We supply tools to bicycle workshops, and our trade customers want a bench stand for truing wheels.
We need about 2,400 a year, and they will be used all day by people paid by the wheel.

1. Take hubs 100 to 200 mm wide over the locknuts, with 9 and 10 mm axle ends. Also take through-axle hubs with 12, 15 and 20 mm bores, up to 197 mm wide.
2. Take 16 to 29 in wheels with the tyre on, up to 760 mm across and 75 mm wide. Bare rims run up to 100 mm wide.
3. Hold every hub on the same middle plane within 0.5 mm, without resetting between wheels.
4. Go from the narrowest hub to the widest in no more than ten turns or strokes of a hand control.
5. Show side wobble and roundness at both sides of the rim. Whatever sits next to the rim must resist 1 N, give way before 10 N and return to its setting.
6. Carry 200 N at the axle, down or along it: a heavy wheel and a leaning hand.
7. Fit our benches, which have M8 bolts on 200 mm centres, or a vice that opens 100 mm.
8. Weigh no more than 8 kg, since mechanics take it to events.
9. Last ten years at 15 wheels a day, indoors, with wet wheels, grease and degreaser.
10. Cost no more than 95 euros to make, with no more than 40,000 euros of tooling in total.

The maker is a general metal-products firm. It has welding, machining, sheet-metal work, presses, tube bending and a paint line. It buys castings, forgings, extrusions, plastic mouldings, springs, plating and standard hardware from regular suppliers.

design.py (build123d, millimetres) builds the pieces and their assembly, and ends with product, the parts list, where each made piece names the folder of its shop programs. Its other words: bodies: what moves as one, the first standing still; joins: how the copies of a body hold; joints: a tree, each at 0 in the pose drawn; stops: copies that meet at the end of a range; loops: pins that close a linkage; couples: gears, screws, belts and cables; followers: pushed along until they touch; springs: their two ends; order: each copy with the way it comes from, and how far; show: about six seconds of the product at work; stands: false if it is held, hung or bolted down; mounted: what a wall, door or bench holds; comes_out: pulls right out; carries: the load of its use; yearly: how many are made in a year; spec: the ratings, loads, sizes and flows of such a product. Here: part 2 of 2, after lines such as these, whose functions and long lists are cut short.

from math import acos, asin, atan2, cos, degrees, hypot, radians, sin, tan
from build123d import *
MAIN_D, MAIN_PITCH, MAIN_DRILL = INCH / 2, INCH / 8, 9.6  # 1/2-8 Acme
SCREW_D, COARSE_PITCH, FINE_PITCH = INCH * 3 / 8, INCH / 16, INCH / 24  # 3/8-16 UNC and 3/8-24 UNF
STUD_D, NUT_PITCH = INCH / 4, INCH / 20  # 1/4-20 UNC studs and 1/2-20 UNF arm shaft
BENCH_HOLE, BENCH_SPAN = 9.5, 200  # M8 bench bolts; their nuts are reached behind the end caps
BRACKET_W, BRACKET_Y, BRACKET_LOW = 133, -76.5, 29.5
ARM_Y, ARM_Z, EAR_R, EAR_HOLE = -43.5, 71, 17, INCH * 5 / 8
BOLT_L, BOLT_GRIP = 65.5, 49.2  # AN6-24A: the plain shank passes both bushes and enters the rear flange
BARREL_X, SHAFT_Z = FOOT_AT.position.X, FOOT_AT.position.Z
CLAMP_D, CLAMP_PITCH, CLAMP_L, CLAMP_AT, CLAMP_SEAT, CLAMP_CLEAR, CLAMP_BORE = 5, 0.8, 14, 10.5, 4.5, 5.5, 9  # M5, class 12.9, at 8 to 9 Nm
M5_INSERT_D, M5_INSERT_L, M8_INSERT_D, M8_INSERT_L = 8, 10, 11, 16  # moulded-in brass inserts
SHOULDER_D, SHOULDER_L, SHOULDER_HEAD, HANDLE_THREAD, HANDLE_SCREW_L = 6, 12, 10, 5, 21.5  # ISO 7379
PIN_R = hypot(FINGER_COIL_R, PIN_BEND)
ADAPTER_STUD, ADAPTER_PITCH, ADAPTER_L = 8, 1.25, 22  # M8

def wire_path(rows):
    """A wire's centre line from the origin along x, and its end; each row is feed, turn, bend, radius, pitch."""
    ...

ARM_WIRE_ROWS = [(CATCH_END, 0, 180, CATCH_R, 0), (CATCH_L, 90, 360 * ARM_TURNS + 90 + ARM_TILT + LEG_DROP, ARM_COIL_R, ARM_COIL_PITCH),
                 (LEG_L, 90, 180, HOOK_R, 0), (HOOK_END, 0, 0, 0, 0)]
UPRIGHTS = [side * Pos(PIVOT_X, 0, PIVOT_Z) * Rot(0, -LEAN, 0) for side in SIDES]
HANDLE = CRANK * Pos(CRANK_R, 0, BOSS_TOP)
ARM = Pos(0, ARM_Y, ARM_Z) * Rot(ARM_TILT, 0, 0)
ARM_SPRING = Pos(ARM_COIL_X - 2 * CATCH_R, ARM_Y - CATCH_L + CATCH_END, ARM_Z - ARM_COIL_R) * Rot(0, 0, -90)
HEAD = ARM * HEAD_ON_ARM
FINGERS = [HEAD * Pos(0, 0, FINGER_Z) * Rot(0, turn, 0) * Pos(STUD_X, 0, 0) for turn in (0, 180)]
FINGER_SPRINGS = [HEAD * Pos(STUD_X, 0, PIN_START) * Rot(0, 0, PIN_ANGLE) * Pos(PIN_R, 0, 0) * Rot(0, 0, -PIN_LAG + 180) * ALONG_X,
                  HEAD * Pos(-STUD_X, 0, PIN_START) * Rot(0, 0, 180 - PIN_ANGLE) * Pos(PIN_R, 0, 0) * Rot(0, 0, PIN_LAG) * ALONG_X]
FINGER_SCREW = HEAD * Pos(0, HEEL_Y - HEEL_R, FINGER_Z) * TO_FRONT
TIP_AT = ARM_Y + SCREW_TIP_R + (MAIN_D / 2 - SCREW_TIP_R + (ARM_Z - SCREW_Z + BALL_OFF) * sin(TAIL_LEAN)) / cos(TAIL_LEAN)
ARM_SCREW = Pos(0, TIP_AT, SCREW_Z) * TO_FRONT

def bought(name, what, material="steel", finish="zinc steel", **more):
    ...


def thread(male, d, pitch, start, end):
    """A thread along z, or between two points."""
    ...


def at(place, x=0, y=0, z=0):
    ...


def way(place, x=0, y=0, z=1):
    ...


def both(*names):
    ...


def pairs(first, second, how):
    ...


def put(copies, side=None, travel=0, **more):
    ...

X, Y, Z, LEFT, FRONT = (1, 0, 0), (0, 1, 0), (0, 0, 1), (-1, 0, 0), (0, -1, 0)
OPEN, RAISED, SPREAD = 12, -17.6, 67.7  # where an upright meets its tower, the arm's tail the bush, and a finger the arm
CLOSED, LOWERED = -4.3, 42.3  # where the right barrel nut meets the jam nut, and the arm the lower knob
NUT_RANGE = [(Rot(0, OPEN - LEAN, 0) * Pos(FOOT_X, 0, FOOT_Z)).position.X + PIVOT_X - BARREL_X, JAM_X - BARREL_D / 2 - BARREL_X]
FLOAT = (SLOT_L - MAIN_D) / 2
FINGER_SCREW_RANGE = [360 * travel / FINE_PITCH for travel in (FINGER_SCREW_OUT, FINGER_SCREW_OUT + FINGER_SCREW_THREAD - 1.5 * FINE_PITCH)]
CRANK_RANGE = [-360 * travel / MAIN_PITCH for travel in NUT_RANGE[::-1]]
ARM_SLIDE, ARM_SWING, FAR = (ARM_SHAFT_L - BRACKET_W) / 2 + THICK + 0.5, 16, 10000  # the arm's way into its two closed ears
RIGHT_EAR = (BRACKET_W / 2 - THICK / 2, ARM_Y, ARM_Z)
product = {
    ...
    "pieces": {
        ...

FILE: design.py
        **bought("Pivot bolt", "short-thread hexagon bolt AN6-24A, 3/8-24, grip 1-15/16 in", finish="blackened steel", threads=[thread(True, SCREW_D, FINE_PITCH, -BOLT_GRIP, -BOLT_L)]),
        **bought("Pivot lock nut", "thin nylon-insert nut 3/8-24", threads=[thread(False, SCREW_D, FINE_PITCH, 0, 7)]),
        **bought("Race washer", "thrust race washer 1/2 x 15/16 x 1/32 in", "bearing steel 100Cr6", "blackened steel"),

        **bought("Needle bearing", "needle thrust bearing 1/2 x 15/16 x 5/64 in", "bearing steel 100Cr6", "bright steel"),
        **bought("Handle screw", "socket shoulder screw, 6 x 12 shoulder, M5, with thread lock patch", finish="blackened steel", threads=[thread(True, HANDLE_THREAD, 0.8, -SHOULDER_L, -HANDLE_SCREW_L)]),
        **bought("Arm washer", "thick washer 1/2 x 7/8 x 3/16 in"),
        **bought("Arm lock nut", "thin nylon-insert nut 1/2-20", finish="blackened steel", threads=[thread(False, MAIN_D, NUT_PITCH, 0, 7.5)]),
        **bought("Finger lock nut", "thin nylon-insert nut 1/4-20", threads=[thread(False, STUD_D, NUT_PITCH, 0, 5.2)]),
        **bought("Handle insert", f"knurled moulded-in insert M5, {M5_INSERT_D} x {M5_INSERT_L}", "brass", "brass", threads=[thread(False, HANDLE_THREAD, 0.8, 0, -M5_INSERT_L)]),
        **bought("Adapter insert", f"knurled moulded-in insert M8, {M8_INSERT_D} x {M8_INSERT_L}", "brass", "brass", threads=[thread(False, ADAPTER_STUD, ADAPTER_PITCH, 0, -M8_INSERT_L)]),
        "Finger washer": {"bought": "NYLON M6"},
        "Collar screw": {"bought": f"ISO4762 M{CLAMP_D}x{CLAMP_L}"},
    },
    "bodies": {  # the adapters are stored; unscrewed, they go into the notches, which is no joint here
        "frame": [],
        "right upright": ["Upright-1", "Pivot tube-1", "Upright bush-1", "Upright bush-2", "Adapter-1", "Adapter knob-1", "Adapter insert-1"],
        "left upright": ["Upright-2", "Pivot tube-2", "Upright bush-3", "Upright bush-4", "Adapter-2", "Adapter knob-2", "Adapter insert-2"],
        "right nut": ["Right barrel nut-1"],
        "left nut": ["Left barrel nut-1"],
        "bearings": ["Race washer-2", "Race washer-4", *both("Needle bearing")],
        "shaft": ["Main shaft-1", *both("Collar", "Collar screw"), "Race washer-1", "Race washer-3", "Collar spring-1", "Jam nut-1",
                  "Knob insert-1", "Crank knob-1", "Handle insert-1", "Handle screw-1"],
        "handle": ["Crank handle-1"],
        "arm": ["Arm-1", "Tail rib-1", "Arm shaft-1", "Coil sleeve-1", "Head-1", "Head boss-1", *both("Arm washer", "Arm lock nut", "Stud", "Spacer", "Finger washer", "Finger lock nut")],
        "arm screw": ["Arm screw-1", "Knob-1"],
        "finger screw": ["Finger screw-1", "Knob-2"],
        "right finger": ["Finger-1", "Tip cap-1"],
        "left finger": ["Finger-2", "Tip cap-2"],
    },
    "joins": [  # MIG welds, made in jigs before coating
        *[[tower, other, "weld"] for tower in both("Tower") for other in ("Base tube-1", "Front bracket-1")],
        ["Front bracket-1", "Base tube-1", "weld"], ["Threaded bush-1", "Front bracket-1", "weld"],
        *[[other, "Arm-1", "weld"] for other in ("Arm shaft-1", "Tail rib-1", "Head-1")],
        *[[other, "Head-1", "weld"] for other in ("Head boss-1", *both("Stud"))],
        *pairs("Pivot tube", "Upright", "weld"),
        *[[cap, "Base tube-1", "press"] for cap in both("End cap")], ["Coil sleeve-1", "Arm shaft-1", "press"],
        ["Badge-1", "Tower-1", "glue"],
        *pairs("Collar", "Main shaft-1", "clamp"),
        # The steel under the knobs is knurled and drawn plain
        ["Crank knob-1", "Knob insert-1", "overmould"], ["Knob-1", "Arm screw-1", "overmould"], ["Knob-2", "Finger screw-1", "overmould"],
        ["Crank knob-1", "Handle insert-1", "overmould"], *pairs("Adapter knob", "Adapter insert", "overmould"),
        *pairs("Tip cap", "Finger", "snap"),
    ],
    "joints": [
        # Centring, by sliding the shaft in its loosened collars and the arm between its nuts, is set once and has no joint
        {"name": "float", "type": "slide", "on": "frame", "moves": "bearings", "at": (0, 0, SHAFT_Z), "axis": Z, "range": [-FLOAT, FLOAT]},
        {"name": "crank", "type": "hinge", "on": "bearings", "moves": "shaft", "at": (0, 0, SHAFT_Z), "axis": X, "range": CRANK_RANGE},
        {"name": "handle", "type": "hinge", "on": "shaft", "moves": "handle", "at": at(HANDLE), "axis": X},
        {"name": "right nut", "type": "slide", "on": "bearings", "moves": "right nut", "at": (BARREL_X, 0, SHAFT_Z), "axis": X, "range": NUT_RANGE},
        {"name": "left nut", "type": "slide", "on": "bearings", "moves": "left nut", "at": (-BARREL_X, 0, SHAFT_Z), "axis": (-1, 0, 0), "range": NUT_RANGE},
        {"name": "right upright", "type": "hinge", "on": "frame", "moves": "right upright", "at": at(UPRIGHTS[0]), "axis": Y, "range": [CLOSED, OPEN]},
        {"name": "left upright", "type": "hinge", "on": "frame", "moves": "left upright", "at": at(UPRIGHTS[1]), "axis": (0, -1, 0), "range": [CLOSED, OPEN]},
        # Screwed right in, the arm screw lowers the arm onto its own knob
        {"name": "arm screw", "type": "screw", "on": "frame", "moves": "arm screw", "at": at(ARM_SCREW), "axis": Y, "pitch": COARSE_PITCH, "range": [360 * (BRACKET_Y - TIP_AT) / COARSE_PITCH, 3870], "comes_out": True},
        {"name": "arm", "type": "hinge", "on": "frame", "moves": "arm", "at": at(ARM), "axis": X, "range": [RAISED, LOWERED]},
        {"name": "finger screw", "type": "screw", "on": "arm", "moves": "finger screw", "at": at(FINGER_SCREW), "axis": way(HEAD, 0, 1, 0), "pitch": FINE_PITCH, "range": FINGER_SCREW_RANGE, "comes_out": True},
        {"name": "right finger", "type": "hinge", "on": "arm", "moves": "right finger", "at": at(FINGERS[0]), "axis": way(HEAD, z=-1), "range": [-9, SPREAD]},
        {"name": "left finger", "type": "hinge", "on": "arm", "moves": "left finger", "at": at(FINGERS[1]), "axis": way(HEAD), "range": [-9, SPREAD]},
    ],
    "stops": [
        {"joint": "crank", "at": CRANK_RANGE[0], "between": ["Right barrel nut-1", "Jam nut-1"]},
        {"joint": "right upright", "at": OPEN, "between": ["Upright-1", "Tower-1"]},
        {"joint": "left upright", "at": OPEN, "between": ["Upright-2", "Tower-2"]},
        {"joint": "arm", "at": RAISED, "between": ["Arm-1", "Threaded bush-1"]},
        {"joint": "right finger", "at": SPREAD, "between": ["Finger-1", "Arm-1"]},
        {"joint": "left finger", "at": SPREAD, "between": ["Finger-2", "Arm-1"]},
    ],
    "loops": [{"between": [f"{side} upright", f"{side} nut"], "at": (x, 0, SHAFT_Z), "axis": Y} for side, x in (("right", BARREL_X), ("left", -BARREL_X))],
    "couples": [
        {"follows": "right nut", "drive": "crank", "ratio": -MAIN_PITCH / 360, "between": ["Right barrel nut-1", "Main shaft-1"]},
        {"follows": "left nut", "drive": "crank", "ratio": -MAIN_PITCH / 360, "between": ["Left barrel nut-1", "Main shaft-1"], "left": True},
    ],
    "followers": [
        {"joint": "arm", "between": ["Arm-1", "Arm screw-1"], "toward": -1},
        {"joint": "right finger", "between": ["Finger-1", "Finger screw-1"], "toward": -1},
        {"joint": "left finger", "between": ["Finger-2", "Finger screw-1"], "toward": -1},
    ],

    "springs": [
        {"copy": "Arm spring-1", "from": ["frame", at(ARM_SPRING)], "to": ["arm", at(ARM_SPRING * wire_path(ARM_WIRE_ROWS)[1])]},
        {"copy": "Right finger spring-1", "from": ["arm", at(FINGER_SPRINGS[0])], "to": ["right finger", at(FINGERS[0], PIN_R, 0, -2)]},
        {"copy": "Left finger spring-1", "from": ["arm", at(FINGER_SPRINGS[1])], "to": ["left finger", at(FINGERS[1], PIN_R, 0, 2)]},
    ],

    "order": [
        put("Base tube-1"), put(both("Tower"), Z, 20), put("Front bracket-1", FRONT, 30), put("Threaded bush-1", path=[(0, 6, 0), (0, 0, 40)]),
        {"group": "arm", "steps": [
            put("Arm-1"), put("Arm shaft-1", X, 120), put("Tail rib-1", Y, 20),
            {"group": "head", "steps": [put("Head-1"), put("Head boss-1", way(HEAD, z=-1), 20), put(both("Stud"), way(HEAD), 30)]}, put("@head", way(HEAD), 40),
            put("Arm spring-1", turn={"at": at(ARM), "axis": X, "angle": 20}, path=[(-60, 0, 0)]), put("Coil sleeve-1", LEFT, 55)]},
        # The arm's shaft enters the right ear aslant, is swung down level and slides back into the left ear;
        put("@arm", turn={"at": (0, ARM_Y, ARM_Z - FAR), "axis": Y, "angle": degrees(ARM_SLIDE / FAR)}, at=RIGHT_EAR, lead=0.1 * 360 / ARM_SWING,
            path=[(0, 0.1, 0), way(Rot(0, ARM_SWING, 0), -2 * ARM_SLIDE - 3, 0, 0), (0, -40, 60)]),
        *[put(f"{name}-{k}", side, 20) for name in ("Arm bush", "Arm washer", "Arm lock nut") for k, side in ((1, X), (2, LEFT))],
        put(["Right finger spring-1", "Left finger spring-1"], path=[way(HEAD, z=-24), way(HEAD, 0, 40, 0)]),
        *[put(both(name), path=[way(HEAD, z=-travel), way(HEAD, 0, 60, 0)]) for name, travel in (("Spacer", 22), ("Finger", 14), ("Finger washer", 11), ("Finger lock nut", 10))],
        put("Tip cap-1", LEFT, 16), put("Tip cap-2", X, 16),
        *[{"group": f"{side} upright", "steps": [
            put(f"Upright-{k}"), put(f"Pivot tube-{k}", out, 40),
            put(f"Upright bush-{2 * k - 1}", near, 20), put(f"Upright bush-{2 * k}", far, 20), put(f"{side.title()} barrel nut-1", FRONT, 45)]}
          for side, k, out, near, far in (("left", 2, LEFT, Y, FRONT), ("right", 1, X, FRONT, Y))],
        # Bearings and collars are laid singly in a V cradle between the towers; the spring is squeezed in last and holds them while the shaft is passed through
        *[put(rings, Z, 160) for rings in (["Race washer-2", "Race washer-4"], both("Needle bearing"), ["Race washer-1", "Race washer-3"], both("Collar"), "Collar spring-1")],
        put("Main shaft-1", X, 250),
        # The bare shaft is turned into the right nut until its end is flush, then the left nut is started, and the shaft draws both uprights in
        put("@right upright", X, 80), put("@left upright", LEFT, 80),
        put([*both("Pivot shim"), "Pivot shim-3", "Pivot shim-4"], Z, 30), put(both("Pivot washer"), FRONT, 20), put(both("Pivot bolt"), FRONT, 70),
        put(["Pivot washer-3", "Pivot washer-4"], Y, 20), put(both("Pivot lock nut"), Y, 20),
        put("Jam nut-1", X, 40),
        {"group": "crank", "steps": [
            put(["Knob insert-1", "Handle insert-1"]), put("Crank knob-1", X, 40), put("Crank handle-1", X, 20), put("Handle screw-1", X, 40)]},
        put("@crank", X, 30),
        put(both("Collar screw"), Z, 30),
        {"group": "arm screw", "steps": [put("Arm screw-1"), put("Knob-1", FRONT, 40)]}, put("@arm screw", FRONT, 40),
        {"group": "finger screw", "steps": [put("Finger screw-1"), put("Knob-2", way(FINGER_SCREW), 40)]}, put("@finger screw", way(FINGER_SCREW), 40),
        *[step for k, out in ((1, X), (2, LEFT)) for step in (
            put(f"Adapter-{k}", way(UPRIGHTS[k - 1], 1, 0, 0), 30),
            {"group": f"adapter knob {k}", "steps": [put(f"Adapter insert-{k}"), put(f"Adapter knob-{k}", FRONT, 20)]},
            put(f"@adapter knob {k}", FRONT, 25), put(f"End cap-{k}", out, 15))],
        put("Badge-1", FRONT, 10),
    ],
    "show": [
        {"move": {"crank": 2200}, "seconds": 1.5}, {"move": {"crank": 550}, "seconds": 1},
        {"move": {"finger screw": 2400}, "seconds": 1}, {"move": {"arm screw": 2400}, "seconds": 1.5}, {"move": {"finger screw": -360}, "seconds": 1},
    ],
    "carries": [{"on": both("Upright"), "newtons": 200}],
    "stands": False, "mounted": ["Base tube-1"],
    "spec": {"mates": [["Base tube-1", f"holes {BENCH_SPAN}"]],
             "work": [{"drive": "crank", "by": "hand", "out": "right upright", "travel": 12, "newtons": 15000}],
             "loads": [{"joint": "crank", "newton_metres": 4}, {"on": "Head-1", "newtons": 60, "way": way(ARM, 0, 1, 0)}]},
}
